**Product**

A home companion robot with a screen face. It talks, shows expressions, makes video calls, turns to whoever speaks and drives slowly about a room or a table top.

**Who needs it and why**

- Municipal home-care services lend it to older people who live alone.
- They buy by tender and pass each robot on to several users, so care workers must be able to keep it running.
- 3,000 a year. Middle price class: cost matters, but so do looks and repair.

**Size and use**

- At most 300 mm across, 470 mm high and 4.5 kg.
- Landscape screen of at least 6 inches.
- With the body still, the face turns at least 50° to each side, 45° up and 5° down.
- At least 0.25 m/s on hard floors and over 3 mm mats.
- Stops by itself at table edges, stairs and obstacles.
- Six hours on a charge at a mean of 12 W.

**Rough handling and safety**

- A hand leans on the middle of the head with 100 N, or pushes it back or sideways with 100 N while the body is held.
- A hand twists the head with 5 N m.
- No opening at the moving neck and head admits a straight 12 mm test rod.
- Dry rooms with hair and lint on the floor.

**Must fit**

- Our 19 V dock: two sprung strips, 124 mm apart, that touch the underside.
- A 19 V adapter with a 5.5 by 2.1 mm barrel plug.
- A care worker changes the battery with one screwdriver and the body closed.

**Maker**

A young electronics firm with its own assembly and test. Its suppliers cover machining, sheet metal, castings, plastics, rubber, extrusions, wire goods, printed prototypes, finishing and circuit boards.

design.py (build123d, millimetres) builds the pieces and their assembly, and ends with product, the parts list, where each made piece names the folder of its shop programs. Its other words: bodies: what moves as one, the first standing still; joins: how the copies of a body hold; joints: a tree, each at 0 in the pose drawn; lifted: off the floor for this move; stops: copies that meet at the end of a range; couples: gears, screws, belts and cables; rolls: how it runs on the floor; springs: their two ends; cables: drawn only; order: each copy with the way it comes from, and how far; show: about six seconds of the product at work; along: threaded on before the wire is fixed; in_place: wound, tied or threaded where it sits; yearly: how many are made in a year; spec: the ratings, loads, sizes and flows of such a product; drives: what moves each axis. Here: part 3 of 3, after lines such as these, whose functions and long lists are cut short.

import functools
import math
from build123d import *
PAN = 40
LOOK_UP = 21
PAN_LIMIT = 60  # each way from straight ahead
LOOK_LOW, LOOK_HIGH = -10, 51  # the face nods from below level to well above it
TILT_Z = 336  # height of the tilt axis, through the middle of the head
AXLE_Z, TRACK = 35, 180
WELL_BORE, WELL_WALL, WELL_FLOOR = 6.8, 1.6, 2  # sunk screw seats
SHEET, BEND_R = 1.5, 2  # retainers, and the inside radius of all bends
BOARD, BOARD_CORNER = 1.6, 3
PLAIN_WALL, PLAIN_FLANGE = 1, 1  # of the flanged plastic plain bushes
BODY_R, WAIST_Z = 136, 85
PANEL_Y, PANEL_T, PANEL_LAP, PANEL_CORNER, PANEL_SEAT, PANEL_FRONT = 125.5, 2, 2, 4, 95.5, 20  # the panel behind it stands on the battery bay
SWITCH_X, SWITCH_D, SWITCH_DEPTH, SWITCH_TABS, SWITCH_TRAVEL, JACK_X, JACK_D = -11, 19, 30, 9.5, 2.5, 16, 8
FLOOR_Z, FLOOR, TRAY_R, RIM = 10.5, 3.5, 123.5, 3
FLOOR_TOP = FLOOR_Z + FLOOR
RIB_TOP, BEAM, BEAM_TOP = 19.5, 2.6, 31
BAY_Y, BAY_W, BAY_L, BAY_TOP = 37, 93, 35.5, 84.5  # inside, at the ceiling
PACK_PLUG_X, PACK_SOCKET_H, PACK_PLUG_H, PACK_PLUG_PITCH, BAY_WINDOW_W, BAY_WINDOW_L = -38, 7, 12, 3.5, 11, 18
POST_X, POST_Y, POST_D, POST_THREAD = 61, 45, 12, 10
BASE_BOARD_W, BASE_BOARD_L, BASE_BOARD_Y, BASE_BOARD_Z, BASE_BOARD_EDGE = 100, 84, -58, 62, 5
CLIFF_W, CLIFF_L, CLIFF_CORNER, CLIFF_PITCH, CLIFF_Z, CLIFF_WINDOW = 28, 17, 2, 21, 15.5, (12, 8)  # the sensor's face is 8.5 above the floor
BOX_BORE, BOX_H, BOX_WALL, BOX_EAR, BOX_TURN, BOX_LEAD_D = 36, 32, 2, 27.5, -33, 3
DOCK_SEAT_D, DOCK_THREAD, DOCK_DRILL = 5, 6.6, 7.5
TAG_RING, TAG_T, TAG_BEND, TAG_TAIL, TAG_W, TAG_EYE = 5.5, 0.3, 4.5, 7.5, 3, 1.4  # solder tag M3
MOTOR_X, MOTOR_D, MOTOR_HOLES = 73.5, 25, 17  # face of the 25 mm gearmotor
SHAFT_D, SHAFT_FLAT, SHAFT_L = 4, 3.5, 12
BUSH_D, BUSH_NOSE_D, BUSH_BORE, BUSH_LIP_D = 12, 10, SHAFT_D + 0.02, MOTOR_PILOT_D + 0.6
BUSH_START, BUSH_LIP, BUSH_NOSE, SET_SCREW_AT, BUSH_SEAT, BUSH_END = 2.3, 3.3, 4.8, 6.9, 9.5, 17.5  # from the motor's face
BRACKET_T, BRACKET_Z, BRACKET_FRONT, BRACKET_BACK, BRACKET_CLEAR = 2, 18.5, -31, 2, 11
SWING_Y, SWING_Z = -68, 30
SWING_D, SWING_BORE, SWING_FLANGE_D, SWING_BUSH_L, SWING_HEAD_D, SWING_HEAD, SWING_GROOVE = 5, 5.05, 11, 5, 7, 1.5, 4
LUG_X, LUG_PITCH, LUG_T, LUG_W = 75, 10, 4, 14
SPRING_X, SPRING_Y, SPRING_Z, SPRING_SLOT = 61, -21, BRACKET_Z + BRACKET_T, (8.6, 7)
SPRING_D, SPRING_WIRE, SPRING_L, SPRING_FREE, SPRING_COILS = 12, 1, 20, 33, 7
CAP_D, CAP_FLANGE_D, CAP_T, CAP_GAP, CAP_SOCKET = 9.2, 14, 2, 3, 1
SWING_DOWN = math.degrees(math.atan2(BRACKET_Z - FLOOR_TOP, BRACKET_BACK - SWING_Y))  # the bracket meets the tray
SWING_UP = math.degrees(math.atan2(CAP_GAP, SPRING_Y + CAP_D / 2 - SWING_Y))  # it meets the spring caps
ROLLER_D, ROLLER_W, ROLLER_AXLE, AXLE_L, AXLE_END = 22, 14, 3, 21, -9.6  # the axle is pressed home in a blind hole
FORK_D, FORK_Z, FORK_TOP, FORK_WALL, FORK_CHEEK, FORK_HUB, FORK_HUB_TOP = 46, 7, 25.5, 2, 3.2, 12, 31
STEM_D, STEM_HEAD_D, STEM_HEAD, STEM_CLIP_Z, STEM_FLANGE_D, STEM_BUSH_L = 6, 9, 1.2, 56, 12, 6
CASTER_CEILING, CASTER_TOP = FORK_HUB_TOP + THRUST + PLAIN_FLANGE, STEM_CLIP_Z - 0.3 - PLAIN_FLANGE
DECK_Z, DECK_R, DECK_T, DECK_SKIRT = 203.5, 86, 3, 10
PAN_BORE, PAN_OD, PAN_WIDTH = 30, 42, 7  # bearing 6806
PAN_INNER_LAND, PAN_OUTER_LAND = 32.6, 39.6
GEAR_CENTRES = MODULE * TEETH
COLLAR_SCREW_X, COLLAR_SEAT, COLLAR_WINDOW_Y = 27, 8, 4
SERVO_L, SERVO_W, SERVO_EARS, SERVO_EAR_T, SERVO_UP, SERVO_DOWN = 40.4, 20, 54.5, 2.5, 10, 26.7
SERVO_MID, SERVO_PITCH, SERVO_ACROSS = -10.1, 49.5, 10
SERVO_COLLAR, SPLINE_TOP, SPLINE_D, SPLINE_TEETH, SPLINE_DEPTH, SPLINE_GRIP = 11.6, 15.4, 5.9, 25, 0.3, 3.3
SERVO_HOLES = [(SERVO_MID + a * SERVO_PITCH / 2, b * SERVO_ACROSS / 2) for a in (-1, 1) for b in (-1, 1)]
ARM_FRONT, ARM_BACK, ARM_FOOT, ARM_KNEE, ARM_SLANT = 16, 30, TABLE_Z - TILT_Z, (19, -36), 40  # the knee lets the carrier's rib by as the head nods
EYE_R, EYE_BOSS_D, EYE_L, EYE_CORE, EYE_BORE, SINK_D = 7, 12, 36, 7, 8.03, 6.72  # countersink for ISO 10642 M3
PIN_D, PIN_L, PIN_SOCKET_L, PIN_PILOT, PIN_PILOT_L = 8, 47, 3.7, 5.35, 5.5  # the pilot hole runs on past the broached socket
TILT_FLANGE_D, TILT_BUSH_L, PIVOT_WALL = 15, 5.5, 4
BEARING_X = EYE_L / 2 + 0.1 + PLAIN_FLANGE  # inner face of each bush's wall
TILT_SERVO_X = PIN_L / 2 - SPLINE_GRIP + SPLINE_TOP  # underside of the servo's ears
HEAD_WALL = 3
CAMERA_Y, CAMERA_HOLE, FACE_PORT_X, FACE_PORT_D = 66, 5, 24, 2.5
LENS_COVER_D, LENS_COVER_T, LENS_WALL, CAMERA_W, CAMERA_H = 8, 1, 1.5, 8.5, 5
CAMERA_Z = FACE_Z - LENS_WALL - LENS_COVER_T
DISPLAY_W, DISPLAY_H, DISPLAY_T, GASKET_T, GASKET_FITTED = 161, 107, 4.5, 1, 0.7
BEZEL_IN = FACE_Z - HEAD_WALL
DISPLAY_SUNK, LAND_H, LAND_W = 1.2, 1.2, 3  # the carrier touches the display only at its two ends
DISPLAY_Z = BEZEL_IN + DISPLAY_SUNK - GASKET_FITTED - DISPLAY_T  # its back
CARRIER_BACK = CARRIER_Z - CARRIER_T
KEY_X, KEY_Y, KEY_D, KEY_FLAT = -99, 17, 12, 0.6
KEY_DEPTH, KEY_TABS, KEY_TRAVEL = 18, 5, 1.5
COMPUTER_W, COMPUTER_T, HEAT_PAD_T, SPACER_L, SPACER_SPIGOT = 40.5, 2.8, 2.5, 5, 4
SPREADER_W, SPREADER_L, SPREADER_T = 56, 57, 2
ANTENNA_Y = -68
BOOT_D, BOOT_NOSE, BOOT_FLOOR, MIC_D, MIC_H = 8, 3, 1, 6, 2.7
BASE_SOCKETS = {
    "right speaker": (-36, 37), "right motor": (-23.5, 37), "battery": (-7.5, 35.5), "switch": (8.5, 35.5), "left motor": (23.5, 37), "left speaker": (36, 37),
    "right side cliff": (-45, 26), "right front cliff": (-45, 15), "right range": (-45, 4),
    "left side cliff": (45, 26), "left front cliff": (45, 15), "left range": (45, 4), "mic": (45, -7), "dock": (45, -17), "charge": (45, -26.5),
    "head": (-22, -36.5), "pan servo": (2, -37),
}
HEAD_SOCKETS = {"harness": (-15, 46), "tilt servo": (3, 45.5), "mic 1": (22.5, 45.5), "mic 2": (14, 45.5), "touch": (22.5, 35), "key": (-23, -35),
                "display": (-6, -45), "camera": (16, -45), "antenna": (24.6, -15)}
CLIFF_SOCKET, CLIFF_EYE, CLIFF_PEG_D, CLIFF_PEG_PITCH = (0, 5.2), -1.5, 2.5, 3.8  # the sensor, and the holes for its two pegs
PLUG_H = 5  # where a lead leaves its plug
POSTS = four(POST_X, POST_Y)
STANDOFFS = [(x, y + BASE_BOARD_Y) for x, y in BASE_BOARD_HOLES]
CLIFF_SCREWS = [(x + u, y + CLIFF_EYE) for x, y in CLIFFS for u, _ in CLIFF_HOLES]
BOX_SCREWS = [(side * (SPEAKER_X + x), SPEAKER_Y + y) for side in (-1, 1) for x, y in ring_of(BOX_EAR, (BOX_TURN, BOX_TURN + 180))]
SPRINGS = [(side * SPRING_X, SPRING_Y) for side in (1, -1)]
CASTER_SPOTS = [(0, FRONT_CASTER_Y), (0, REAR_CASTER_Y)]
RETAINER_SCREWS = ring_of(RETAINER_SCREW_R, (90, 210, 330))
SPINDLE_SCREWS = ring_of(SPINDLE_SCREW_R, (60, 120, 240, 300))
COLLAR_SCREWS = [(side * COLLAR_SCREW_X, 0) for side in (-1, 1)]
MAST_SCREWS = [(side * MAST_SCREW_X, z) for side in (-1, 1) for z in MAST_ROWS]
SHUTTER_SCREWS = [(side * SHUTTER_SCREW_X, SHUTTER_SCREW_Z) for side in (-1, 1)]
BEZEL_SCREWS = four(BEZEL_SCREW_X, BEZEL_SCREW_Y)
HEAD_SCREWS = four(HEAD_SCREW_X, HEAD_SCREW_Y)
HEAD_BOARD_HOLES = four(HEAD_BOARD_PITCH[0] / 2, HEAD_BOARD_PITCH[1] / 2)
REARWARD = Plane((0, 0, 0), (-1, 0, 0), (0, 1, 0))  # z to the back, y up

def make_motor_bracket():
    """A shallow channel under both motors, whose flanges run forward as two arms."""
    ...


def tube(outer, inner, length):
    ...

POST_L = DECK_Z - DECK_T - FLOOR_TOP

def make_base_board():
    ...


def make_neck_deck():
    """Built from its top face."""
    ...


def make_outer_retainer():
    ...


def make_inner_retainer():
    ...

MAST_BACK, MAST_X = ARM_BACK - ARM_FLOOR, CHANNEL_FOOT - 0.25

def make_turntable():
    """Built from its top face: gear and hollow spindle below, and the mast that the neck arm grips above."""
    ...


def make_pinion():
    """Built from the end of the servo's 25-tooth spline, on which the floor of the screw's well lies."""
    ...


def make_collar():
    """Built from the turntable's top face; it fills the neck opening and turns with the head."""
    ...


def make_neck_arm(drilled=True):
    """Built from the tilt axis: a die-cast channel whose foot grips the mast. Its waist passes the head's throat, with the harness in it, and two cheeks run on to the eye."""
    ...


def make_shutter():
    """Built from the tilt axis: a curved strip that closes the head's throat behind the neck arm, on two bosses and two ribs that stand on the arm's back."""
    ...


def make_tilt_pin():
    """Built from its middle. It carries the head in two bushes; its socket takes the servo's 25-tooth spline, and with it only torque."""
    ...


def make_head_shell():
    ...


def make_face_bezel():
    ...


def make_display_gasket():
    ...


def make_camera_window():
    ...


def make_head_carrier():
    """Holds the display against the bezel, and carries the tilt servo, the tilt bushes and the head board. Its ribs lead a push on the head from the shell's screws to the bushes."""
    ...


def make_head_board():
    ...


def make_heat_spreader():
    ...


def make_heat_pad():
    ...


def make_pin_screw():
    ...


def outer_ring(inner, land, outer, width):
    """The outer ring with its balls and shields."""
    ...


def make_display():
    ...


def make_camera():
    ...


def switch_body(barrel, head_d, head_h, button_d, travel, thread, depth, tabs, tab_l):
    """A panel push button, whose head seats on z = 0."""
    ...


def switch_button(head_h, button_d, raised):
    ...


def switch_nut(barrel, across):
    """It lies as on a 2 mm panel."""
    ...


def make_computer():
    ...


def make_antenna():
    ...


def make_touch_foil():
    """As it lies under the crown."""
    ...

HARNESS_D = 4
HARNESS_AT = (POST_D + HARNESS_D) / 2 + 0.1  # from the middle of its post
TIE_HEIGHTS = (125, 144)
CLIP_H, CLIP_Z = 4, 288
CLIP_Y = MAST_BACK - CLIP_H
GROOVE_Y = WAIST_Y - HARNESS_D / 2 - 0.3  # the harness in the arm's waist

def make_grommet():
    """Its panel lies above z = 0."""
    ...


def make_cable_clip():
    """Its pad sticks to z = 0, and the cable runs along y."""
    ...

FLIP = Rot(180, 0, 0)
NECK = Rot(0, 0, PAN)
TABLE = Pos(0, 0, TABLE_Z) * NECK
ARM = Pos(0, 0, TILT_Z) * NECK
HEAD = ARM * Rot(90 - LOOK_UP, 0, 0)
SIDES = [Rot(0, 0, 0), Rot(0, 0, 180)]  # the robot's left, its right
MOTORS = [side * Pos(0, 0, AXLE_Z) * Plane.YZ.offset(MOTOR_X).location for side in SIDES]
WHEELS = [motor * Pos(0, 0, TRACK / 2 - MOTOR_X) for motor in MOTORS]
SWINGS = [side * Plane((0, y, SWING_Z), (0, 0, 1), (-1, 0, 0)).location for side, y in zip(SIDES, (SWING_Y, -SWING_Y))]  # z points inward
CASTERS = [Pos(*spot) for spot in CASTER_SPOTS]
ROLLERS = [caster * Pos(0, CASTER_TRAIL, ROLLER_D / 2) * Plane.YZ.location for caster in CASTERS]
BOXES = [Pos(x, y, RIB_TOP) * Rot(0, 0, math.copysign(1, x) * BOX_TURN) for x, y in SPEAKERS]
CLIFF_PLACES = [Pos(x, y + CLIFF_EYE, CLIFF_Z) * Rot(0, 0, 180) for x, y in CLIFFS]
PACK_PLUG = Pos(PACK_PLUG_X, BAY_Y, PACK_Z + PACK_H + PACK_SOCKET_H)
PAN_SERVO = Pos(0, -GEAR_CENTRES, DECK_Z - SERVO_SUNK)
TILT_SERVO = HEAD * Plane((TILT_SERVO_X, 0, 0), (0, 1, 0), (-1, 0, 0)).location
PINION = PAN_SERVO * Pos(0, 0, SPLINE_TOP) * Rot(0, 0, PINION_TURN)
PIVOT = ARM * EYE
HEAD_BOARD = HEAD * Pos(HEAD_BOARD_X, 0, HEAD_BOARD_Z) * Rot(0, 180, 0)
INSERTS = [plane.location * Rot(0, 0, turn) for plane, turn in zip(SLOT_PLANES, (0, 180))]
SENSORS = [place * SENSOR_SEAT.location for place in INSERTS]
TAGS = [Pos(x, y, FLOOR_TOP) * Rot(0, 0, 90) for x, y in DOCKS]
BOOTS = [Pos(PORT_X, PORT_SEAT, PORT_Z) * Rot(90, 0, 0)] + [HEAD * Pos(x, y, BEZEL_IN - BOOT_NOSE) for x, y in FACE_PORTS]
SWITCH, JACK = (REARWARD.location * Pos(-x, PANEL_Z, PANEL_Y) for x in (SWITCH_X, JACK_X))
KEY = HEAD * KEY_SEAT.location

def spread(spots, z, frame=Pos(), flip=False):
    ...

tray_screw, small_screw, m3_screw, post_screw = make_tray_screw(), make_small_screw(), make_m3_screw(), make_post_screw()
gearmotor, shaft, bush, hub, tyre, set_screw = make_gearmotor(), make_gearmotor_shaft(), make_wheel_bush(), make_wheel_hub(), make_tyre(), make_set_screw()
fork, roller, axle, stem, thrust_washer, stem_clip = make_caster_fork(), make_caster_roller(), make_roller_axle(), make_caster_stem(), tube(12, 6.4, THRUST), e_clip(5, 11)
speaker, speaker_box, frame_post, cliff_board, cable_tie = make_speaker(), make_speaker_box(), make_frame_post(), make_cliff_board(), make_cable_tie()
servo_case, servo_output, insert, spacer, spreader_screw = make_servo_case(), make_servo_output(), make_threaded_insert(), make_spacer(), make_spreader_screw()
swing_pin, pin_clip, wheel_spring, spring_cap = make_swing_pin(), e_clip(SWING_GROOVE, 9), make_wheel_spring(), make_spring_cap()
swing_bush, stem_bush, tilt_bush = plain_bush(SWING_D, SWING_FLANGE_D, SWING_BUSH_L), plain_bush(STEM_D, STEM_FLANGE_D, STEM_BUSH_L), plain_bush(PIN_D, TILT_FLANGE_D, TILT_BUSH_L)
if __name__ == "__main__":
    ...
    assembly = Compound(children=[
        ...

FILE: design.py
        *[place * Pos(0, 0, TAG_T) * m3_screw for place in TAGS],  # Tag screw
        *[place * gearmotor for place in MOTORS],  # Gearmotor
        *[place * shaft for place in MOTORS],  # Gearmotor shaft
        Pos() * make_motor_bracket(),  # Motor bracket-1
        *[place * Pos(side * MOTOR_HOLES / 2, 0, BRACKET_T) * m3_screw for place in MOTORS for side in (-1, 1)],  # Motor screw
        *[place * Pos(0, 0, -MOTOR_X) * swing_bush for place in SWINGS],  # Swing bush
        *[place * Pos(0, 0, -LUG_X - (LUG_PITCH + LUG_T) / 2 + 0.1) * swing_pin for place in SWINGS],  # Swing pin
        *[place * Pos(0, 0, -LUG_X + (LUG_PITCH + LUG_T) / 2 + 0.1) * Rot(0, 0, 180) * pin_clip for place in SWINGS],  # Pin clip
        *[place * wheel_spring for place in spread(SPRINGS, SPRING_Z)],  # Wheel spring
        *[place * spring_cap for place in spread(SPRINGS, SPRING_Z + CAP_GAP)],  # Spring cap
        *[place * tray_screw for place in spread(SPRINGS, SPRING_Z + CAP_GAP + CAP_SOCKET + CAP_T)],  # Cap screw
        *[place * bush for place in MOTORS],  # Wheel bush
        *[place * hub for place in WHEELS],  # Wheel hub
        *[place * tyre for place in WHEELS],  # Tyre
        *[place * Pos(0, SHAFT_FLAT - SHAFT_D / 2 + 4, SET_SCREW_AT) * REARWARD.location * set_screw for place in MOTORS],  # Set screw
        *[place * fork for place in CASTERS],  # Caster fork
        *[place * roller for place in ROLLERS],  # Caster roller
        *[place * Pos(0, 0, AXLE_END) * axle for place in ROLLERS],  # Roller axle
        *[place * Pos(0, 0, FORK_TOP - FORK_WALL) * stem for place in CASTERS],  # Caster stem
        *[place * Pos(0, 0, FORK_HUB_TOP) * thrust_washer for place in CASTERS],  # Thrust washer
        *[place * Pos(0, 0, STEM_CLIP_Z) * stem_clip for place in CASTERS],  # Stem clip
        *[place * seat * stem_bush for place in CASTERS for seat in (Pos(0, 0, CASTER_CEILING) * FLIP, Pos(0, 0, CASTER_TOP))],  # Stem bush
        *[place * speaker for place in BOXES],  # Speaker
        *[place * speaker_box for place in BOXES],  # Speaker box
        *[place * tray_screw for place in spread(BOX_SCREWS, RIB_TOP + BOX_WALL)],  # Box screw
        *[place * cliff_board for place in CLIFF_PLACES],  # Cliff board
        *[place * small_screw for place in spread(CLIFF_SCREWS, CLIFF_Z + BOARD)],  # Cliff screw
        Pos(0, BASE_BOARD_Y, BASE_BOARD_Z) * make_base_board(),  # Base board-1
        *[place * tray_screw for place in spread(STANDOFFS, BASE_BOARD_Z + BOARD)],  # Board screw
        *[place * frame_post for place in spread(POSTS, FLOOR_TOP)],  # Frame post
        *[place * post_screw for place in spread(POSTS, FLOOR_Z, flip=True) + spread(POSTS, DECK_Z)],  # Post screw
        *[Pos(-POST_X, -POST_Y, z) * cable_tie for z in TIE_HEIGHTS],  # Cable tie
        Pos(0, 0, DECK_Z) * make_neck_deck(),  # Neck deck-1
        Pos(0, 0, DECK_Z) * outer_ring(PAN_INNER_LAND + 0.6, PAN_OUTER_LAND - 1, PAN_OD, PAN_WIDTH),  # Pan bearing outer ring-1
        Pos(0, 0, DECK_Z) * tube(PAN_INNER_LAND + 0.6, PAN_BORE, PAN_WIDTH),  # Pan bearing inner ring-1
        Pos(0, 0, DECK_Z + PAN_WIDTH) * make_outer_retainer(),  # Outer retainer-1
        *[place * tray_screw for place in spread(RETAINER_SCREWS, DECK_Z + PAN_WIDTH + SHEET)],  # Retainer screw
        PAN_SERVO * servo_case,  # Servo case-1
        *[place * tray_screw for place in spread(SERVO_HOLES, SERVO_EAR_T, PAN_SERVO)],  # Pan servo screw
        PINION * make_pinion(),  # Pinion-1
        PINION * Pos(0, 0, WELL_FLOOR) * m3_screw,  # Pinion screw-1
        TABLE * make_turntable(),  # Turntable-1
        NECK * Pos(0, 0, DECK_Z - SHEET) * make_inner_retainer(),  # Inner retainer-1
        NECK * Pos(0, 0, DECK_Z - SHEET) * make_grommet(),  # Grommet-1
        *[place * tray_screw for place in spread(SPINDLE_SCREWS, DECK_Z - SHEET, NECK, True)],  # Spindle screw
        TABLE * make_collar(),  # Collar-1
        *[place * tray_screw for place in spread(COLLAR_SCREWS, COLLAR_SEAT + WELL_FLOOR, TABLE)],  # Collar screw
        ARM * make_neck_arm(),  # Neck arm-1
        *[place * tray_screw for place in spread(MAST_SCREWS, ARM_BACK, TABLE * REARWARD.location)],  # Arm screw
        NECK * Pos(0, MAST_BACK, CLIP_Z) * Rot(90, 0, 0) * make_cable_clip(),  # Cable clip-1
        ARM * make_shutter(),  # Shutter-1
        *[place * small_screw for place in spread(SHUTTER_SCREWS, MAST_BACK, ARM * REARWARD.location, True)],  # Shutter screw
        TILT_SERVO * servo_case,  # Servo case-2
        *[place * servo_output for place in (PINION * Pos(0, 0, -SPLINE_TOP), PIVOT * Pos(0, 0, TILT_SERVO_X) * FLIP)],  # Servo output
        *[place * insert for place in spread(SERVO_HOLES, SERVO_EAR_T, TILT_SERVO, True)],  # Servo insert
        *[place * m3_screw for place in spread(SERVO_HOLES, 0, TILT_SERVO, True)],  # Tilt servo screw
        PIVOT * make_tilt_pin(),  # Tilt pin-1
        PIVOT * Plane.YZ.offset(EYE_R).location * make_pin_screw(),  # Pin screw-1
        *[HEAD * side * Plane.YZ.offset(-BEARING_X).location * tilt_bush for side in SIDES],  # Tilt bush
        HEAD * make_head_carrier(),  # Head carrier-1
        *[place * small_screw for place in spread(BEZEL_SCREWS, CARRIER_BACK, HEAD, True)],  # Bezel screw
        HEAD * make_face_bezel(),  # Face bezel-1
        HEAD * Pos(0, 0, BEZEL_IN + DISPLAY_SUNK - GASKET_T) * make_display_gasket(),  # Display gasket-1
        HEAD * Pos(0, 0, DISPLAY_Z) * make_display(),  # Display-1
        HEAD * Pos(0, CAMERA_Y, CAMERA_Z) * make_camera_window(),  # Camera window-1
        HEAD * Pos(0, CAMERA_Y, CAMERA_Z) * make_camera(),  # Camera-1
        HEAD * Pos(0, ANTENNA_Y, BEZEL_IN) * FLIP * make_antenna(),  # Antenna-1
        HEAD_BOARD * make_head_board(),  # Head board-1
        HEAD_BOARD * Pos(0, 0, BOARD) * make_computer(),  # Computer module-1
        HEAD_BOARD * Pos(0, 0, BOARD + SPACER_L - HEAT_PAD_T) * make_heat_pad(),  # Heat pad-1
        *[place * spacer for place in spread(HEAD_BOARD_HOLES, BOARD, HEAD_BOARD)],  # Spacer
        HEAD_BOARD * Pos(0, 0, BOARD + SPACER_L) * make_heat_spreader(),  # Heat spreader-1
        *[place * spreader_screw for place in spread(HEAD_BOARD_HOLES, BOARD + SPACER_L + SPREADER_T, HEAD_BOARD)],  # Spreader screw
        HEAD * make_head_shell(),  # Head shell-1
        *[place * tray_screw for place in spread(HEAD_SCREWS, -WELL_FLOOR, HEAD, True)],  # Head screw
        HEAD * make_touch_foil(),  # Touch foil-1
        KEY * switch_body(KEY_D, 14, 1.5, 9, KEY_TRAVEL, 12, KEY_DEPTH, (-KEY_TABS / 2, KEY_TABS / 2), 5),  # Wake key-1
        KEY * switch_button(1.5, 9, 2),  # Wake button-1
        KEY * Pos(0, 0, 2 - HEAD_WALL) * switch_nut(KEY_D, 14),  # Key nut-1
    ])


# ---- The product
def at(frame, *point):
    return [round(v, 3) for v in (frame * Pos(*point)).position]


def way(frame, *direction):
    return [round(v, 5) for v in (frame * Pos(*direction)).position - frame.position]


def copies(name, *numbers):
    """Copy 1 to n of a piece, or copies m to n."""
    return [f"{name}-{k}" for k in range(numbers[0] if len(numbers) > 1 else 1, numbers[-1] + 1)]


def put(what, direction, travel=40, **more):
    return {"put": [what] if isinstance(what, str) else what, "from": direction, "travel": travel, **more}


def first(*what):
    return {"put": list(what)}


def made(folder, material, finish, **more):
    return {"folder": folder, "material": material, "finish": finish, **more}


def bought(name, material, finish, grams, **more):
    return {"bought": name, "material": material, "finish": finish, "grams": grams, **more}


def thread(d, pitch, start, end, male=False):
    return {"male": male, "d": d, "pitch": pitch, "from": start, "to": end}


UP, DOWN, FRONT, BACK = [0, 0, 1], [0, 0, -1], [0, -1, 0], [0, 1, 0]
FACE_IN, HEAD_LEFT, HEAD_RIGHT = way(HEAD, 0, 0, -1), way(HEAD, 1, 0, 0), way(HEAD, -1, 0, 0)
WHITE, GREY, BLACK = "#f1efea plastic", "#b9bbbd plastic", "black plastic"
GEARMOTOR = "gear motor 25 mm, 12 V, 47:1, 110 rpm, 0.35 N m, 1.3 A stall, Hall encoder"
SERVO = "serial bus servo 40 x 20, metal spur gears 275:1, absolute magnetic encoder, reports angle and load, torque limit, 6 V, 2 N m and 2.2 A at stall, with eyelets"
PAN_BEARING = "thin section bearing 30 x 42 x 7, radial, 2.9 kN"
SWITCH_NAME, KEY_NAME = "panel push button 19 mm, latching, flush, 5 A", "panel push button 12 mm, momentary, raised, 2 A"


def plain(shaft, flange_d, length, grams):
    return bought(f"flanged plain bush {shaft} x {shaft + 2 * PLAIN_WALL} x {length}, flange {flange_d}, plastic", "filled pa6 with solid lubricant", "dark grey plastic", grams)


def drive_steps(n):
    out, inward = (way(MOTORS[n - 1], 0, 0, k) for k in (1, -1))
    return [
        put(f"Swing bush-{n}", inward, 20), {"put": [f"Gearmotor-{n}", f"Gearmotor shaft-{n}"], "path": [way(MOTORS[n - 1], 0, 0, -SHAFT_L - 1), [0, 0, 50]]},
        put(copies("Motor screw", 2 * n - 1, 2 * n), out),
        {"group": f"wheel {n}", "steps": [
            first(f"Wheel hub-{n}"), {"put": [f"Tyre-{n}"], "in_place": "poured"},  # injected round the hub in its mould
            put(f"Wheel bush-{n}", inward)]},
        put(f"@wheel {n}", out), put(f"Set screw-{n}", UP)]


def caster_steps(n):
    return [
        put(f"Stem bush-{2 * n - 1}", DOWN), put(f"Stem bush-{2 * n}", UP),
        {"group": f"caster {n}", "steps": [
            first(f"Caster fork-{n}"), put(f"Caster stem-{n}", DOWN, 60), put(f"Caster roller-{n}", DOWN), put(f"Roller axle-{n}", [1, 0, 0]), put(f"Thrust washer-{n}", UP)]},
        put(f"@caster {n}", DOWN, 60), put(f"Stem clip-{n}", [-1, 0, 0], 15)]


def microphone_steps(n):
    inward = way(BOOTS[n - 1], 0, 0, -1)
    return [put(f"Microphone boot-{n}", inward, 20), put(f"Microphone-{n}", inward, 20)]


def slot_steps(n):
    inward = way(INSERTS[n - 1], 0, 0, -1)
    return [
        {"group": f"slot {n}", "steps": [first(f"Slot insert-{n}"), put(f"Range sensor-{n}", inward), put(copies("Sensor screw", 2 * n - 1, 2 * n), way(SENSORS[n - 1], 0, 0, -1))]},
        put(f"@slot {n}", inward)]


def between_walls(what, along):
    return {"put": [what], "path": [way(HEAD, along, 0, 0), way(HEAD, 0, 0, -40)]}


def via(body, frame, point, heading=None, row=(1, 0, 0), pitch=0):
    """A point of a cable. At an end, its wires lie in a row at this pitch."""
    return {"body": body, "at": Vector(at(frame, *point)), "heading": heading and Vector(way(frame, *heading)).normalized(), "row": Vector(way(frame, *row)), "pitch": pitch}


in_base, in_neck, in_head = (functools.partial(via, *place) for place in (("base", Pos()), ("neck", NECK), ("head", HEAD)))


def lead(d, colours, *points, straight=0):
    """One wire of each colour from pin 1 on, side by side; they don't twist in the first straight stretches. A point without a heading is passed smoothly."""
    for a, b, c in zip(points, points[1:], points[2:]):
        b["heading"] = b["heading"] or ((b["at"] - a["at"]).normalized() + (c["at"] - b["at"]).normalized()).normalized()
    rows, wires, last = [points[0]["row"]], colours.split(), points[-1]
    for a, b in zip(points, points[1:]):
        both = a["heading"] + b["heading"]
        rows.append(rows[-1] - both * (rows[-1].dot(b["heading"]) / both.dot(b["heading"])))
    twist = math.degrees(math.atan2(rows[-1].cross(last["row"]).dot(last["heading"]), rows[-1].dot(last["row"]))) / (len(points) - 1 - straight)
    steps = [row.rotate(Axis((0, 0, 0), point["heading"]), max(n - straight, 0) * twist) * (point["pitch"] or d + 0.2) for n, (point, row) in enumerate(zip(points, rows))]
    return [{"d": d, "finish": f"{colour} plastic",
             "through": [[point["body"], [round(v, 3) for v in point["at"] + step * (k - (len(wires) - 1) / 2)], [round(v, 4) for v in point["heading"]]] for point, step in zip(points, steps)]}
            for k, colour in enumerate(wires)]

def base_socket(name, row=(1, 0, 0), pitch=2):
    x, y = BASE_SOCKETS[name]
    return in_base((x, y + BASE_BOARD_Y, BASE_BOARD_Z + BOARD + PLUG_H), DOWN, row, pitch)


def head_socket(name, height=3, heading=DOWN, pitch=0):
    return via("head", HEAD_BOARD, (*HEAD_SOCKETS[name], BOARD + height), heading, pitch=pitch)


def capsule(k):
    return via("base" if k == 0 else "head", BOOTS[k], (0, 0, -BOOT_FLOOR - MIC_H), DOWN, pitch=2)


PAIR, CLIFF_WIRES, RANGE_WIRES, SERVO_WIRES = "red black", "red yellow green black", "red yellow green white black", "brown red orange"
SERVO_LEAD = ((SERVO_MID + SERVO_L / 2, 0, 5 - SERVO_DOWN), (1, 0, 0), BACK)
TIED, UNDER_PANEL = (HARNESS_AT - POST_X, -POST_Y), (BAY_TOP + RIM + PANEL_SEAT) / 2


def side_leads(side):
    """Wheel motor, speaker, two cliff sensors and range sensor of the left (1) or right (-1) side."""
    name, n = ("left", 1) if side > 0 else ("right", 0)
    front, flank = (via("base", place, (*CLIFF_SOCKET, BOARD + PLUG_H), UP, pitch=1.25) for place in CLIFF_PLACES[2 * n:2 * n + 2])

    def over(*points):
        return [in_base((side * x, y, z)) for x, y, z in points]

    return [
        *lead(1.2, "red blue green yellow black white", via("motor bracket", MOTORS[1 - n], (0, 13, -57), BACK, pitch=2), *over((17.5, 1, 70), (21, -10, 86)), base_socket(f"{name} motor")),
        *lead(1.2, PAIR, *[via("base", BOXES[n], (0, -BOX_BORE / 3, z), UP) for z in (18, BOX_H + 12)], *over((45, 52, 96), (39, 0, 96)), base_socket(f"{name} speaker")),
        *lead(1, CLIFF_WIRES, flank, *over((86, -46, 62), (72, -30, 86), (54, -30, 88)), base_socket(f"{name} side cliff", BACK, 1.25)),
        *lead(1, CLIFF_WIRES, front, *over((24, -109, 62), (26, -90, 88), (39, -53, 90)), base_socket(f"{name} front cliff", BACK, 1.25)),
        *lead(1, RANGE_WIRES, via("base", SENSORS[n], (0, 0, -BOARD - 4.2), DOWN, BACK, 1.25), *over((78, -63, 62), (56, -57, 82)), base_socket(f"{name} range", BACK, 1.25)),
    ]


def dock_lead(n, colour, *points):
    """One wire from the solder tag of the left (0) or right (1) contact to its pin of the dock's socket."""
    pin = base_socket("dock")
    pin["at"] += Vector(0, 2.5 * (n - 0.5), 0)
    return lead(1.5, colour, via("base", TAGS[n], (TAG_BEND, 0, TAG_TAIL - TAG_W / 2), UP), *[in_base(point) for point in points], pin)


CABLES = [
    # the battery lead's loop is long enough for its plug to come out through the hatch
    *lead(2.2, "red white black", *[via("base", PACK_PLUG, (0, 0, z), UP, FRONT, PACK_PLUG_PITCH) for z in (1.5 - PACK_SOCKET_H, PACK_PLUG_H)],
          in_base((-35, 31, 138)), in_base((-24, 8, 154)), in_base((-11, -16, 128)), base_socket("battery", (-1, 0, 0), 4), straight=1),
    *lead(2.2, "red red", via("base", SWITCH, (0, 0, -SWITCH_DEPTH - 6), DOWN, pitch=SWITCH_TABS), *[in_base((-9, y, UNDER_PANEL), FRONT) for y in (60, 18)], in_base((3, -10, 92)), base_socket("switch", pitch=4)),
    *lead(1.5, PAIR, via("base", JACK, (0, 0, -13), DOWN, pitch=4), *[in_base((14, y, UNDER_PANEL), FRONT) for y in (62, 16)], in_base((22, -16, 104)), in_base((37, -60, 108)), base_socket("charge", BACK, 2.5)),
    *dock_lead(0, "red", (63, -79, 52), (61, -78, 76), (52, -77, 85)),
    *dock_lead(1, "black", (-56, -80, 40), (-30, -84, 47), (30, -84, 47), (53, -74, 53), (60, -73, 76), (52, -73, 85)),
    *side_leads(1), *side_leads(-1),
    *lead(0.8, PAIR, capsule(0), in_base((68, -92, 72)), in_base((58, -66, 96)), base_socket("mic", BACK)),
    *lead(1.3, SERVO_WIRES, via("base", PAN_SERVO, *SERVO_LEAD), in_base((24, -50, 166)), in_base((8, -86, 110)), base_socket("pan servo", pitch=2.5)),
    *lead(HARNESS_D, "black", head_socket("harness", PLUG_H, UP), in_head((-26, 39, -29), (1, -0.7, -0.6)), in_head((-2, 8, -23), (0.2, -1, 0)),
          *[in_neck((0, y, z), (0, lean, -1)) for y, z, lean in ((CLIP_Y, CLIP_Z + 3, 0), (CLIP_Y, CLIP_Z - 6, 0), (GROOVE_Y, 263, 0), (GROOVE_Y, 247, 0), (13, 234.3, -3.6), (0.5, 217.5, 0), (0, 208, 0))],
          in_base((0, 0, DECK_Z - 4), DOWN), in_base((-26, -22, 172), (-1, -0.85, -0.15)), *[in_base((*TIED, z), DOWN) for z in TIE_HEIGHTS[::-1]], in_base((-37, -70, 97), (0.5, -0.8, -0.4)), base_socket("head")),
    *lead(1.3, SERVO_WIRES, via("head", TILT_SERVO, *SERVO_LEAD), in_head((46, 36, -14)), in_head((0, 56, -36)), in_head((-44, 52, -30)), head_socket("tilt servo", PLUG_H, pitch=2.5)),
    *lead(0.8, PAIR, capsule(1), in_head((-34, 63, -8)), in_head((-64, 53, -14)), head_socket("mic 1")),
    *lead(0.8, PAIR, capsule(2), in_head((10, 69, -10)), in_head((-50, 58, -22)), head_socket("mic 2")),
    # the next two leads are looped, and about 200 long: they are plugged in with the head shell still right off
    *lead(0.8, "yellow black", in_head((-23, 80.3, -18), (-1, -0.6, 0), UP), in_head((-44, 64, -28)), in_head((-44, 36, -58)), in_head((-44, -2, -68)), in_head((-60, -8, -50)), in_head((-68, 24, -30)), head_socket("touch")),
    *lead(1, PAIR, via("head", KEY, (0, 0, -KEY_DEPTH - 4), DOWN, pitch=KEY_TABS), in_head((-58, 14, -24)), in_head((-34, 22, -42)), in_head((-28, 2, -66)), in_head((-36, -32, -60)), in_head((-36, -46, -32)), head_socket("key")),
    *lead(1.1, "grey", head_socket("antenna", 1.3, (1, 0, 0)), in_head((-86.5, -20, -6.5)), in_head((-78, -32, -15)), in_head((-62, -57, -7)), in_head((-42, -66, 12)),
          in_head((-18, ANTENNA_Y, BEZEL_IN - 0.85), (1, 0, 0))),
    *lead(0.3, "white", head_socket("display", 1, FRONT), in_head((-46.5, -51, -1.8)), in_head((-46.5, -53, 6)), in_head((-46.5, -51, DISPLAY_Z), UP)),
    *lead(0.3, "orange", head_socket("camera", 1, FRONT), in_head((-68.5, -51, -2.1), FRONT), in_head((-68.5, -52.7, -0.5), UP), in_head((-68.5, -51, 1.15), BACK), in_head((-68.5, 48, 1.15), BACK),
          in_head((-45, 59, 4)), in_head((-8, 62, 6)), in_head((0, CAMERA_Y - 2, CAMERA_Z - CAMERA_H), UP)),
]

product = {
    "name": "Home companion robot with a screen face",
    "yearly": 3000,
    "pieces": {
        "Front shell": made("front_shell", "ABS", WHITE),
        "Rear shell": made("rear_shell", "ABS", WHITE),
        "Rear panel": made("rear_panel", "aluminium 5052-H32", "aluminium"),
        "Slot insert": made("slot_insert", "PC", "#141416 plastic"),  # a black grade that passes infrared
        "Microphone boot": made("microphone_boot", "silicone", "black rubber"),
        "Base tray": made("base_tray", "ABS", GREY),
        "Battery hatch": made("battery_hatch", "ABS", GREY),
        "Battery pad": made("battery_pad", "foam", "black foam"),
        "Dock contact": made("dock_contact", "brass C360", "nickel", threads=[thread(3, 0.5, [0, 0, FLOOR], [0, 0, FLOOR - DOCK_THREAD])]),
        "Motor bracket": made("motor_bracket", "mild steel S235", "zinc steel"),
        "Swing pin": made("swing_pin", "stainless steel 303", "stainless steel"),
        "Wheel spring": made("wheel_spring", "stainless steel 304", "stainless steel"),
        "Spring cap": made("spring_cap", "PA6", BLACK),
        "Wheel bush": made("wheel_bush", "stainless steel 303", "stainless steel", threads=[thread(3, 0.5, [0, BUSH_D / 2, SET_SCREW_AT], [0, BUSH_BORE / 2, SET_SCREW_AT])]),
        "Wheel hub": made("wheel_hub", "ABS", GREY),
        "Tyre": made("tyre", "TPE", "black rubber"),
        "Caster fork": made("caster_fork", "PA6", BLACK),
        "Caster roller": made("caster_roller", "acetal (POM)", BLACK),
        "Roller axle": made("roller_axle", "stainless steel 303", "stainless steel"),
        "Caster stem": made("caster_stem", "stainless steel 303", "stainless steel"),
        "Speaker box": made("speaker_box", "ABS", BLACK),
        "Frame post": made("frame_post", "aluminium 6061-T6", "aluminium", threads=[thread(4, 0.7, [0, 0, z], [0, 0, z + POST_THREAD]) for z in (0, POST_L - POST_THREAD)]),
        "Base board": made("base_board", "FR4", "green"),
        "Cliff board": made("cliff_board", "FR4", "green"),
        "Neck deck": made("neck_deck", "PA6-GF30", BLACK),
        "Outer retainer": made("outer_retainer", "steel DC01", "zinc steel"),
        "Inner retainer": made("inner_retainer", "steel DC01", "zinc steel"),
        "Turntable": made("turntable", "acetal (POM)", "#e6e2d6 plastic"),
        "Pinion": made("pinion", "PA6", "#d9d2b8 plastic"),
        "Collar": made("collar", "ABS", "#3a3a3c plastic"),
        "Neck arm": made("neck_arm", "zinc", "nickel"),
        "Shutter": made("shutter", "ABS", WHITE),
        "Tilt pin": made("tilt_pin", "stainless steel 303", "stainless steel", threads=[thread(3, 0.5, [PIN_D / 2, 0, 0], [-PIN_D / 2, 0, 0])]),
        "Head carrier": made("head_carrier", "PC-ABS", BLACK),
        "Face bezel": made("face_bezel", "ABS", WHITE),
        "Head shell": made("head_shell", "ABS", WHITE),
        "Display gasket": made("display_gasket", "foam", "black foam"),
        "Camera window": made("camera_window", "acrylic", "clear"),
        "Head board": made("head_board", "FR4", "green"),
        "Heat pad": made("heat_pad", "silicone", "#7f9cc0 rubber"),  # ceramic-filled gap pad, 3 W/m K
        "Heat spreader": made("heat_spreader", "aluminium 5052-H32", "aluminium"),
        "Gearmotor": bought(GEARMOTOR, "steel", "zinc steel", 102, threads=[thread(3, 0.5, [x, 0, 0], [x, 0, -5.5]) for x in (-MOTOR_HOLES / 2, MOTOR_HOLES / 2)]),
        "Gearmotor shaft": bought(GEARMOTOR, "steel", "steel", 2),
        "Servo case": bought(SERVO, "pa6, glass-filled", BLACK, 58.8),
        "Servo output": bought(SERVO, "brass", "brass", 1.2, threads=[thread(3, 0.5, [0, 0, SPLINE_TOP], [0, 0, SPLINE_TOP - 5.5])]),
        "Pan bearing outer ring": bought(PAN_BEARING, "bearing steel", "ground steel", 14.8),
        "Pan bearing inner ring": bought(PAN_BEARING, "bearing steel", "ground steel", 10.2),
        "Swing bush": plain(SWING_D, SWING_FLANGE_D, SWING_BUSH_L, 0.22),
        "Stem bush": plain(STEM_D, STEM_FLANGE_D, STEM_BUSH_L, 0.28),
        "Tilt bush": plain(PIN_D, TILT_FLANGE_D, TILT_BUSH_L, 0.37),
        "Battery": bought("lithium-ion battery pack 3S3P 18650, 10.8 V 8.7 Ah, with protection board, thermistor and MR30 socket", "cells in shrink sleeve", "#2f5fa8 plastic", 475),
        "Pull tab": bought("self-adhesive pull tab 14 x 64", "PET", "white plastic", 0.25, flexible=True),
        "Battery plug": bought("MR30 plug, 3 poles, 15 A", "PA6", "yellow plastic", 1.5),
        "Solder tag": bought("solder tag M3, tail bent up 90 deg", "brass, tinned", "tinned", 0.1),
        "Speaker": bought("full-range loudspeaker 40 round x 20, 4 ohm, 3 W", "steel", "blackened steel", 44),
        "Range sensor": bought("time-of-flight range sensor module VL53L7CX, 8 x 8 zones over 60 x 60 deg, 20 to 3500 mm, I2C, 5 V 0.5 W", "FR4", "green", 1.5),
        "Microphone": bought("electret microphone 6 mm, with leads", "aluminium", "black", 0.25),
        "Display": bought("7 inch LCD display 1280 x 800, MIPI, with touch cover glass and backlight driver, 12 V 1.5 W", "glass", "#8d9a96 plastic", 165),
        "Camera": bought("camera module 8 MP, 8.5 x 8.5, MIPI", "LCP", BLACK, 1),
        "Computer module": bought("quad-core smart module SE150A4, 40.5 x 40.5, with Wi-Fi and Bluetooth, 3.8 V 2.5 W", "nickel silver", "nickel", 10),
        "Antenna": bought("self-adhesive foil antenna 2.4 and 5 GHz, 40 x 12", "polyimide", "black", 0.5, flexible=True),
        "Touch foil": bought("self-adhesive capacitive touch foil 50 x 30", "polyimide", "copper", 1, flexible=True),
        "Power switch": bought(SWITCH_NAME, "stainless steel 304", "stainless steel", 21.6, threads=[thread(SWITCH_D, 1, [0, 0, 0], [0, 0, -16], True)]),
        "Power button": bought(SWITCH_NAME, "stainless steel 304", "stainless steel", 3.6),
        "Switch nut": bought(SWITCH_NAME, "brass", "nickel", 4.2, threads=[thread(SWITCH_D, 1, [0, 0, -2], [0, 0, -5])]),
        "Wake key": bought(KEY_NAME, "stainless steel 304", "stainless steel", 5, threads=[thread(KEY_D, 0.75, [0, 0, 0], [0, 0, -12], True)]),
        "Wake button": bought(KEY_NAME, "stainless steel 304", "stainless steel", 0.8),
        "Key nut": bought(KEY_NAME, "brass", "nickel", 1.1, threads=[thread(KEY_D, 0.75, [0, 0, -2], [0, 0, -5])]),
        "Charge socket": {"bought": "JACK 5.5x2.1"},
        "Socket nut": {"bought": "ISO4035 M8x1"},
        "Spacer": bought("push-in shoulder spacer, bore 2.5, outside 5, 5 long, for a 2 mm panel, nylon", "PA6", "white plastic", 0.1),
        "Cable tie": bought("cable tie 2.5 x 100, nylon", "PA6", BLACK, 0.3, flexible=True),
        "Cable clip": bought("self-adhesive nylon clip for a 4 mm cable, 12 x 10", "PA6", "white plastic", 0.3),
        "Grommet": bought("slit rubber grommet for a 14 mm hole, 14 x 10, 1.5 mm panel", "rubber", "black rubber", 1.06, flexible=True),
        "Thrust washer": bought("ptfe washer M6, 6.4 x 12 x 1.6", "ptfe", "white plastic", 0.28),
        "Pin clip": {"bought": "DIN6799 4"},
        "Stem clip": {"bought": "DIN6799 5"},
        # all metric screws but the hatch's have a locking patch (DIN 267-28), which their names leave out
        "Set screw": {"bought": "ISO4026 M3x4"},
        "Pin screw": {"bought": "ISO10642 M3x10"},
        "Post screw": {"bought": "ISO7045 M4x10"},
        "Spreader screw": {"bought": "TAPPING 2.2x13"},
        **{f"{use} insert": {"bought": "INSERT M3x4"} for use in ("Hatch", "Servo")},
        **{f"{use} screw": {"bought": "ISO7045 M3x6"} for use in ("Hatch", "Tag", "Motor", "Pinion", "Tilt servo")},
        **{f"{use} screw": {"bought": "TAPPING 2.2x6.5"} for use in ("Sensor", "Cliff", "Shutter", "Bezel")},
        **{f"{use} screw": {"bought": "TAPPING 2.9x9.5"} for use in ("Skirt", "Shoulder", "Panel", "Cap", "Box", "Board", "Retainer", "Pan servo", "Spindle", "Collar", "Arm", "Head")},
    },
    "bodies": {
        "base": ["Base tray-1"],
        "motor bracket": ["Motor bracket-1", *copies("Swing bush", 2), *copies("Gearmotor", 2), *copies("Motor screw", 4)],
        **{f"{side} wheel": [f"{name}-{n}" for name in ("Gearmotor shaft", "Wheel bush", "Wheel hub", "Tyre", "Set screw")] for n, side in ((1, "left"), (2, "right"))},
        **{f"{end} caster": [f"{name}-{n}" for name in ("Caster fork", "Roller axle", "Caster stem", "Thrust washer", "Stem clip")] for n, end in ((1, "front"), (2, "rear"))},
        "front roller": ["Caster roller-1"],
        "rear roller": ["Caster roller-2"],
        "pinion": ["Servo output-1", "Pinion-1", "Pinion screw-1"],
        "neck": ["Turntable-1", "Pan bearing inner ring-1", "Inner retainer-1", "Grommet-1", "Cable clip-1", *copies("Spindle screw", 4), "Collar-1", *copies("Collar screw", 2), "Neck arm-1", *copies("Arm screw", 4),
                 "Shutter-1", *copies("Shutter screw", 2), "Tilt pin-1", "Pin screw-1", "Servo output-2"],
        "head": ["Head carrier-1", "Servo case-2", *copies("Servo insert", 4), *copies("Tilt servo screw", 4), *copies("Tilt bush", 2), *copies("Bezel screw", 4), "Face bezel-1",
                 "Display gasket-1", "Display-1", "Camera window-1", "Camera-1", "Antenna-1", *copies("Microphone boot", 2, 3), *copies("Microphone", 2, 3),
                 "Head board-1", "Computer module-1", "Heat pad-1", *copies("Spacer", 4), "Heat spreader-1", *copies("Spreader screw", 4),
                 "Head shell-1", *copies("Head screw", 4), "Touch foil-1", "Wake key-1", "Key nut-1"],
        "power button": ["Power button-1"],
        "wake button": ["Wake button-1"],
    },
    "joins": [
        *[[f"Slot insert-{n}", "Front shell-1", "glue"] for n in (1, 2)],
        *[[f"Microphone boot-{n}", "Front shell-1" if n == 1 else "Face bezel-1", "press"] for n in (1, 2, 3)],
        *[[f"Microphone-{n}", f"Microphone boot-{n}", "press"] for n in (1, 2, 3)],
        *[[name, "Base tray-1", "press"] for name in copies("Dock contact", 2)],
        *[[f"Tyre-{n}", f"Wheel hub-{n}", "overmould"] for n in (1, 2)],
        *[[f"Wheel bush-{n}", f"Wheel hub-{n}", "press"] for n in (1, 2)],
        *[[f"{name}-{n}", f"Caster fork-{n}", "press"] for name in ("Caster stem", "Roller axle") for n in (1, 2)],
        *[[f"Speaker-{n}", f"Speaker box-{n}", "glue"] for n in (1, 2)],
        *[[name, "Base tray-1", "press"] for name in copies("Hatch insert", 2)],  # knurled and melted in
        *[[name, "Head carrier-1", "press"] for name in copies("Servo insert", 4)],  # knurled and melted in
        ["Battery plug-1", "Battery-1", "press"],  # held by its sprung contacts, and pulled off by hand
        *[[name, "Frame post-1", "tie"] for name in copies("Cable tie", 2)],
        ["Battery pad-1", "Battery hatch-1", "glue"], ["Battery pad-2", "Base tray-1", "glue"],
        *[[name, "Face bezel-1", "glue"] for name in ("Display gasket-1", "Camera window-1", "Camera-1", "Antenna-1")],
        ["Touch foil-1", "Head shell-1", "glue"], ["Computer module-1", "Head board-1", "solder"],
        ["Cable clip-1", "Neck arm-1", "glue"], ["Pull tab-1", "Battery-1", "glue"],
        *[[name, seat, "press"] for bushes, seat in ((("Swing bush", 2), "Motor bracket-1"), (("Stem bush", 4), "Base tray-1"), (("Tilt bush", 2), "Head carrier-1")) for name in copies(*bushes)],
        *[[name, "Heat spreader-1", "press"] for name in copies("Spacer", 4)],
        ["Heat pad-1", "Computer module-1", "glue"],  # tacky, and squeezed by the spreader
        # these fits only centre the rings: the two retainers hold them
        ["Pan bearing outer ring-1", "Neck deck-1", "press"], ["Turntable-1", "Pan bearing inner ring-1", "press"],
    ],
    "joints": [
        {"name": "suspension", "type": "hinge", "on": "base", "moves": "motor bracket", "at": [0, SWING_Y, SWING_Z], "axis": [1, 0, 0], "range": [-SWING_DOWN, SWING_UP], "lifted": True},
        {"name": "left wheel", "type": "hinge", "on": "motor bracket", "moves": "left wheel", "at": [TRACK / 2, 0, AXLE_Z], "axis": [1, 0, 0]},
        {"name": "right wheel", "type": "hinge", "on": "motor bracket", "moves": "right wheel", "at": [-TRACK / 2, 0, AXLE_Z], "axis": [1, 0, 0]},
        {"name": "pan", "type": "hinge", "on": "base", "moves": "neck", "at": [0, 0, DECK_Z], "axis": UP, "range": [-PAN_LIMIT - PAN, PAN_LIMIT - PAN]},
        {"name": "tilt", "type": "hinge", "on": "neck", "moves": "head", "at": [0, 0, TILT_Z], "axis": HEAD_RIGHT, "range": [LOOK_LOW - LOOK_UP, LOOK_HIGH - LOOK_UP]},
        {"name": "pinion", "type": "hinge", "on": "base", "moves": "pinion", "at": [0, -GEAR_CENTRES, DECK_Z], "axis": UP},
        *[{"name": f"{end} caster", "type": "hinge", "on": "base", "moves": f"{end} caster", "at": [*spot, CASTER_TOP], "axis": UP} for end, spot in zip(("front", "rear"), CASTER_SPOTS)],
        *[{"name": f"{end} roller", "type": "hinge", "on": f"{end} caster", "moves": f"{end} roller", "at": at(place, 0, 0, 0), "axis": [1, 0, 0]} for end, place in zip(("front", "rear"), ROLLERS)],
        {"name": "power button", "type": "slide", "on": "base", "moves": "power button", "at": at(SWITCH, 0, 0, 0), "axis": FRONT, "range": [0, SWITCH_TRAVEL]},
        {"name": "wake button", "type": "slide", "on": "head", "moves": "wake button", "at": at(KEY, 0, 0, 0), "axis": way(KEY, 0, 0, -1), "range": [0, KEY_TRAVEL]},
    ],
    "stops": [
        {"joint": "suspension", "at": SWING_UP, "between": ["Motor bracket-1", "Spring cap-1"]},
        {"joint": "suspension", "at": -SWING_DOWN, "between": ["Motor bracket-1", "Base tray-1"]},
    ],
    "springs": [{"copy": f"Wheel spring-{n}", "from": ["motor bracket", [*spot, SPRING_Z]], "to": ["base", [*spot, SPRING_Z + SPRING_L]]} for n, spot in enumerate(SPRINGS, 1)],
    "couples": [{"follows": "pinion", "drive": "pan", "ratio": -1, "between": ["Pinion-1", "Turntable-1"]}],
    "drives": [
        *[{"joint": f"{side} wheel", "by": [f"Gearmotor-{n}", f"Gearmotor shaft-{n}"], "rated": 0.35, "peak": 0.8, "speed": 490} for n, side in ((1, "left"), (2, "right"))],  # the base controller's limit: 0.30 m/s
        {"joint": "pan", "by": ["Servo case-1", "Servo output-1"], "rated": 0.6, "peak": 1.1, "speed": 90},  # on both neck axes the peak is the torque limit set in the servo
        {"joint": "tilt", "by": ["Servo case-2", "Servo output-2"], "rated": 0.6, "peak": 1.1, "speed": 60},
    ],
    "rolls": {"along": FRONT, "wheels": [["left wheel", "Tyre-1"], ["right wheel", "Tyre-2"], ["front roller", "Caster roller-1"], ["rear roller", "Caster roller-2"]]},
    # Rails. The battery's 10.8 V passes a 5 A fuse and the Power switch, which is the stop: it cuts VM, and with it all four drives.
    #   VM     10.8 V, 5 A              1.1 A mean, and 6.3 A for a moment if all four drives stall; battery lead and switch lead, 1 mm2
    #   head   10.8 V, 2 A              from VM through a 2 A fuse on the base board, up two cores of the harness and back on two; a 0.5 A fuse on the head board feeds the display
    #   6 V    3 A on each board        one TPS54302 from VM for each servo, which stalls at 2.2 A
    #   5 V    3 A, base board          TPS54302 from VM or the adapter: amplifier, range sensors, and the 3.3 V regulator (0.2 A)
    #   3.8 V  3 A, head board          TPS54302 from VM: computer module, and regulators for 3.3 and 1.8 V
    #   charge 12.6 V, 1.5 A            LT3652 from the Charge socket or the two Dock contacts (19 V), each through a diode, and one more at the charger; the pack's thermistor is the battery lead's third core
    # Wheel motors (1.3 A at stall): a DRV8871 each, limited to 2 A, which brakes by shorting; 6-core motor lead, whose other four cores take the encoder to a timer.
    # Both servos (3-core leads) hang on one serial line of the base controller. Each senses the angle of its output, which turns 1 to 1 with its axis, and reports angle and load.
    #   A forced head turns the servo back through its spur gears at the torque limit and keeps its zero, which is stored after assembly; a blocked axis is switched off.
    # Four cliff sensors (4 cores each): one transistor pulses their LEDs, and only the difference between lit and dark counts as floor, so daylight or a broken lead stops the robot.
    # Two range sensors (5 cores each): one I2C line and one interrupt each. The body microphone (2 cores): an analogue input of the base controller.
    # The cliff sensors all lie ahead of the axle: the robot turns on the spot, and backs only over floor that it has crossed.
    #   An LIS3DH accelerometer on the base board (3.3 V, I2C and one interrupt) clears that record at every lift or shove, and it starts empty at switch-on; the robot then drives 100 mm forward before it turns.
    # Speakers: PAM8403, 2 cores each; sound, the computer's serial line and the servos' line run in the 10-core harness.
    # Head: two microphones, Wake key and touch foil on leads of their own, display and camera on flat cables, antenna on a coaxial one.
    "cables": CABLES,
    "order": [
        first("Base tray-1"), put(copies("Hatch insert", 2), DOWN), put("Battery pad-2", DOWN, 90),
        put(copies("Dock contact", 2), DOWN), put(copies("Solder tag", 2), UP), put(copies("Tag screw", 2), UP),
        {"group": "drive", "steps": [first("Motor bracket-1"), *drive_steps(1), *drive_steps(2)]},
        put("@drive", UP, 90), put("Swing pin-1", [1, 0, 0], 50), put("Swing pin-2", [-1, 0, 0], 50), put(copies("Pin clip", 2), UP, 20),
        put(copies("Wheel spring", 2), UP), put(copies("Spring cap", 2), UP), put(copies("Cap screw", 2), UP),
        *caster_steps(1), *caster_steps(2),
        put(copies("Cliff board", 4), UP), put(copies("Cliff screw", 8), UP),
        *[step for n in (1, 2) for step in ({"group": f"speaker {n}", "steps": [first(f"Speaker box-{n}"), put(f"Speaker-{n}", DOWN)]}, put(f"@speaker {n}", UP, 80))],
        put(copies("Box screw", 4), UP), put("Base board-1", UP), put(copies("Board screw", 4), UP),
        {"group": "panel", "steps": [first("Rear panel-1"), put(["Power switch-1", "Power button-1"], BACK, 50), put("Charge socket-1", BACK), put(["Switch nut-1", "Socket nut-1"], FRONT, 50)]},
        put("@panel", UP, 50), put(copies("Panel screw", 3), UP),
        put(copies("Frame post", 4), UP, 80), put(copies("Post screw", 4), DOWN),
        {"group": "deck", "steps": [
            first("Neck deck-1"), put(["Pan bearing outer ring-1", "Pan bearing inner ring-1"], UP), put("Outer retainer-1", UP), put(copies("Retainer screw", 3), UP),
            put(["Servo case-1", "Servo output-1"], UP, 50), put(copies("Pan servo screw", 4), UP),
            put("Pinion-1", UP), put("Pinion screw-1", UP), put("Turntable-1", UP),
            put("Inner retainer-1", DOWN), put(copies("Spindle screw", 4), DOWN), put("Collar-1", UP), put(copies("Collar screw", 2), UP)]},
        put("@deck", UP, 50), put(copies("Post screw", 5, 8), UP),
        {"group": "head", "steps": [
            first("Face bezel-1"), put("Display gasket-1", FACE_IN), put("Display-1", FACE_IN), put("Camera window-1", FACE_IN), put("Camera-1", FACE_IN), put("Antenna-1", FACE_IN),
            *microphone_steps(2), *microphone_steps(3),
            {"group": "tilt joint", "steps": [
                first("Head carrier-1"), put(copies("Servo insert", 4), HEAD_LEFT, 80), between_walls("Tilt bush-1", TILT_BUSH_L), between_walls("Tilt bush-2", -TILT_BUSH_L),
                {"group": "arm", "steps": [first("Neck arm-1"), put("Cable clip-1", way(NECK, 0, -1, 0)), put("Shutter-1", way(NECK, 0, 1, 0)), put(copies("Shutter screw", 2), way(NECK, 0, -1, 0))]},
                put("@arm", FACE_IN), put("Tilt pin-1", HEAD_LEFT, 130), put("Pin screw-1", way(PIVOT, 1, 0, 0)),
                put(["Servo case-2", "Servo output-2"], HEAD_LEFT, 100), put(copies("Tilt servo screw", 4), HEAD_LEFT, 80),
                {"group": "computer", "steps": [first("Head board-1"), put("Computer module-1", FACE_IN)]},
                {"group": "spreader", "steps": [first("Heat spreader-1"), put(copies("Spacer", 4), way(HEAD, 0, 0, 1))]},
                put("@computer", FACE_IN), put("Heat pad-1", FACE_IN), put("@spreader", FACE_IN), put(copies("Spreader screw", 4), FACE_IN)]},
            put("@tilt joint", FACE_IN), put(copies("Bezel screw", 4), FACE_IN),
            {"group": "head back", "steps": [
                first("Head shell-1"), {"put": ["Touch foil-1"], "path": [way(HEAD, 0, -15, 0), way(HEAD, 0, 0, 60)]},
                put(["Wake key-1", "Wake button-1"], way(KEY, 0, 0, 1)), put("Key nut-1", way(KEY, 0, 0, -1), 25)]},
            {"put": ["@head back"], "path": [way(HEAD, 0, 0, -3), way(HEAD, 0, 18, -35), way(HEAD, 0, 0, -90)]}, put(copies("Head screw", 4), FACE_IN, 70)]},
        # the harness's plug goes down through collar and spindle ahead of the neck arm; then the slit grommet is laid round the cable and pushed home
        put("@head", UP, 50), put(copies("Arm screw", 4), way(NECK, 0, 1, 0)), put("Grommet-1", DOWN, 20), {"put": copies("Cable tie", 2), "in_place": "tied"},
        {"group": "front", "steps": [first("Front shell-1"), *slot_steps(1), *slot_steps(2), *microphone_steps(1)]},
        put("@front", FRONT, 150),  # its three leads are plugged in through the open back
        put("Rear shell-1", BACK, 170), put(copies("Shoulder screw", 2), BACK, 110), put(copies("Skirt screw", 6), DOWN),
        {"group": "battery", "steps": [first("Battery-1"), put("Pull tab-1", [1, 0, -1]), put("Battery plug-1", UP)]}, put("@battery", DOWN, 110),
        {"group": "hatch", "steps": [first("Battery hatch-1"), put("Battery pad-1", UP)]}, put("@hatch", DOWN), put(copies("Hatch screw", 2), DOWN),
    ],
    "show": [
        {"move": {"pan": -PAN, "tilt": -LOOK_UP}, "seconds": 0.7},
        {"move": {"roll": 250, "tilt": LOOK_HIGH - LOOK_UP}, "seconds": 1.5},
        {"move": {"pan": -PAN - PAN_LIMIT, "tilt": 0}, "seconds": 1},
        {"move": {"pan": PAN_LIMIT - PAN, "tilt": -LOOK_UP}, "seconds": 1.5},
        {"move": {"pan": -PAN, "tilt": -10}, "seconds": 0.8},
        {"move": {"tilt": LOOK_LOW - LOOK_UP}, "seconds": 0.6},
        {"move": {"roll": 0, "pan": 0, "tilt": 0}, "seconds": 1.2},
    ],
    "spec": {
        "size": [2 * BODY_R, 2 * BODY_R, 425],
        "grams": 3700,
        "volts": 10.8, "watts": 12, "run_hours": 6,
        # a hand leans on the head, or pushes it while another holds the body; of a twist of 5 N m the gears pass 1.9 before the servo gives way, and the stop lugs take the rest
        "loads": [*[{"on": "Head shell-1", "newtons": 100, "way": push} for push in (DOWN, way(NECK, 0, 1, 0), way(NECK, 1, 0, 0))], {"joint": "pan", "newton_metres": 1.9}],
    },
}
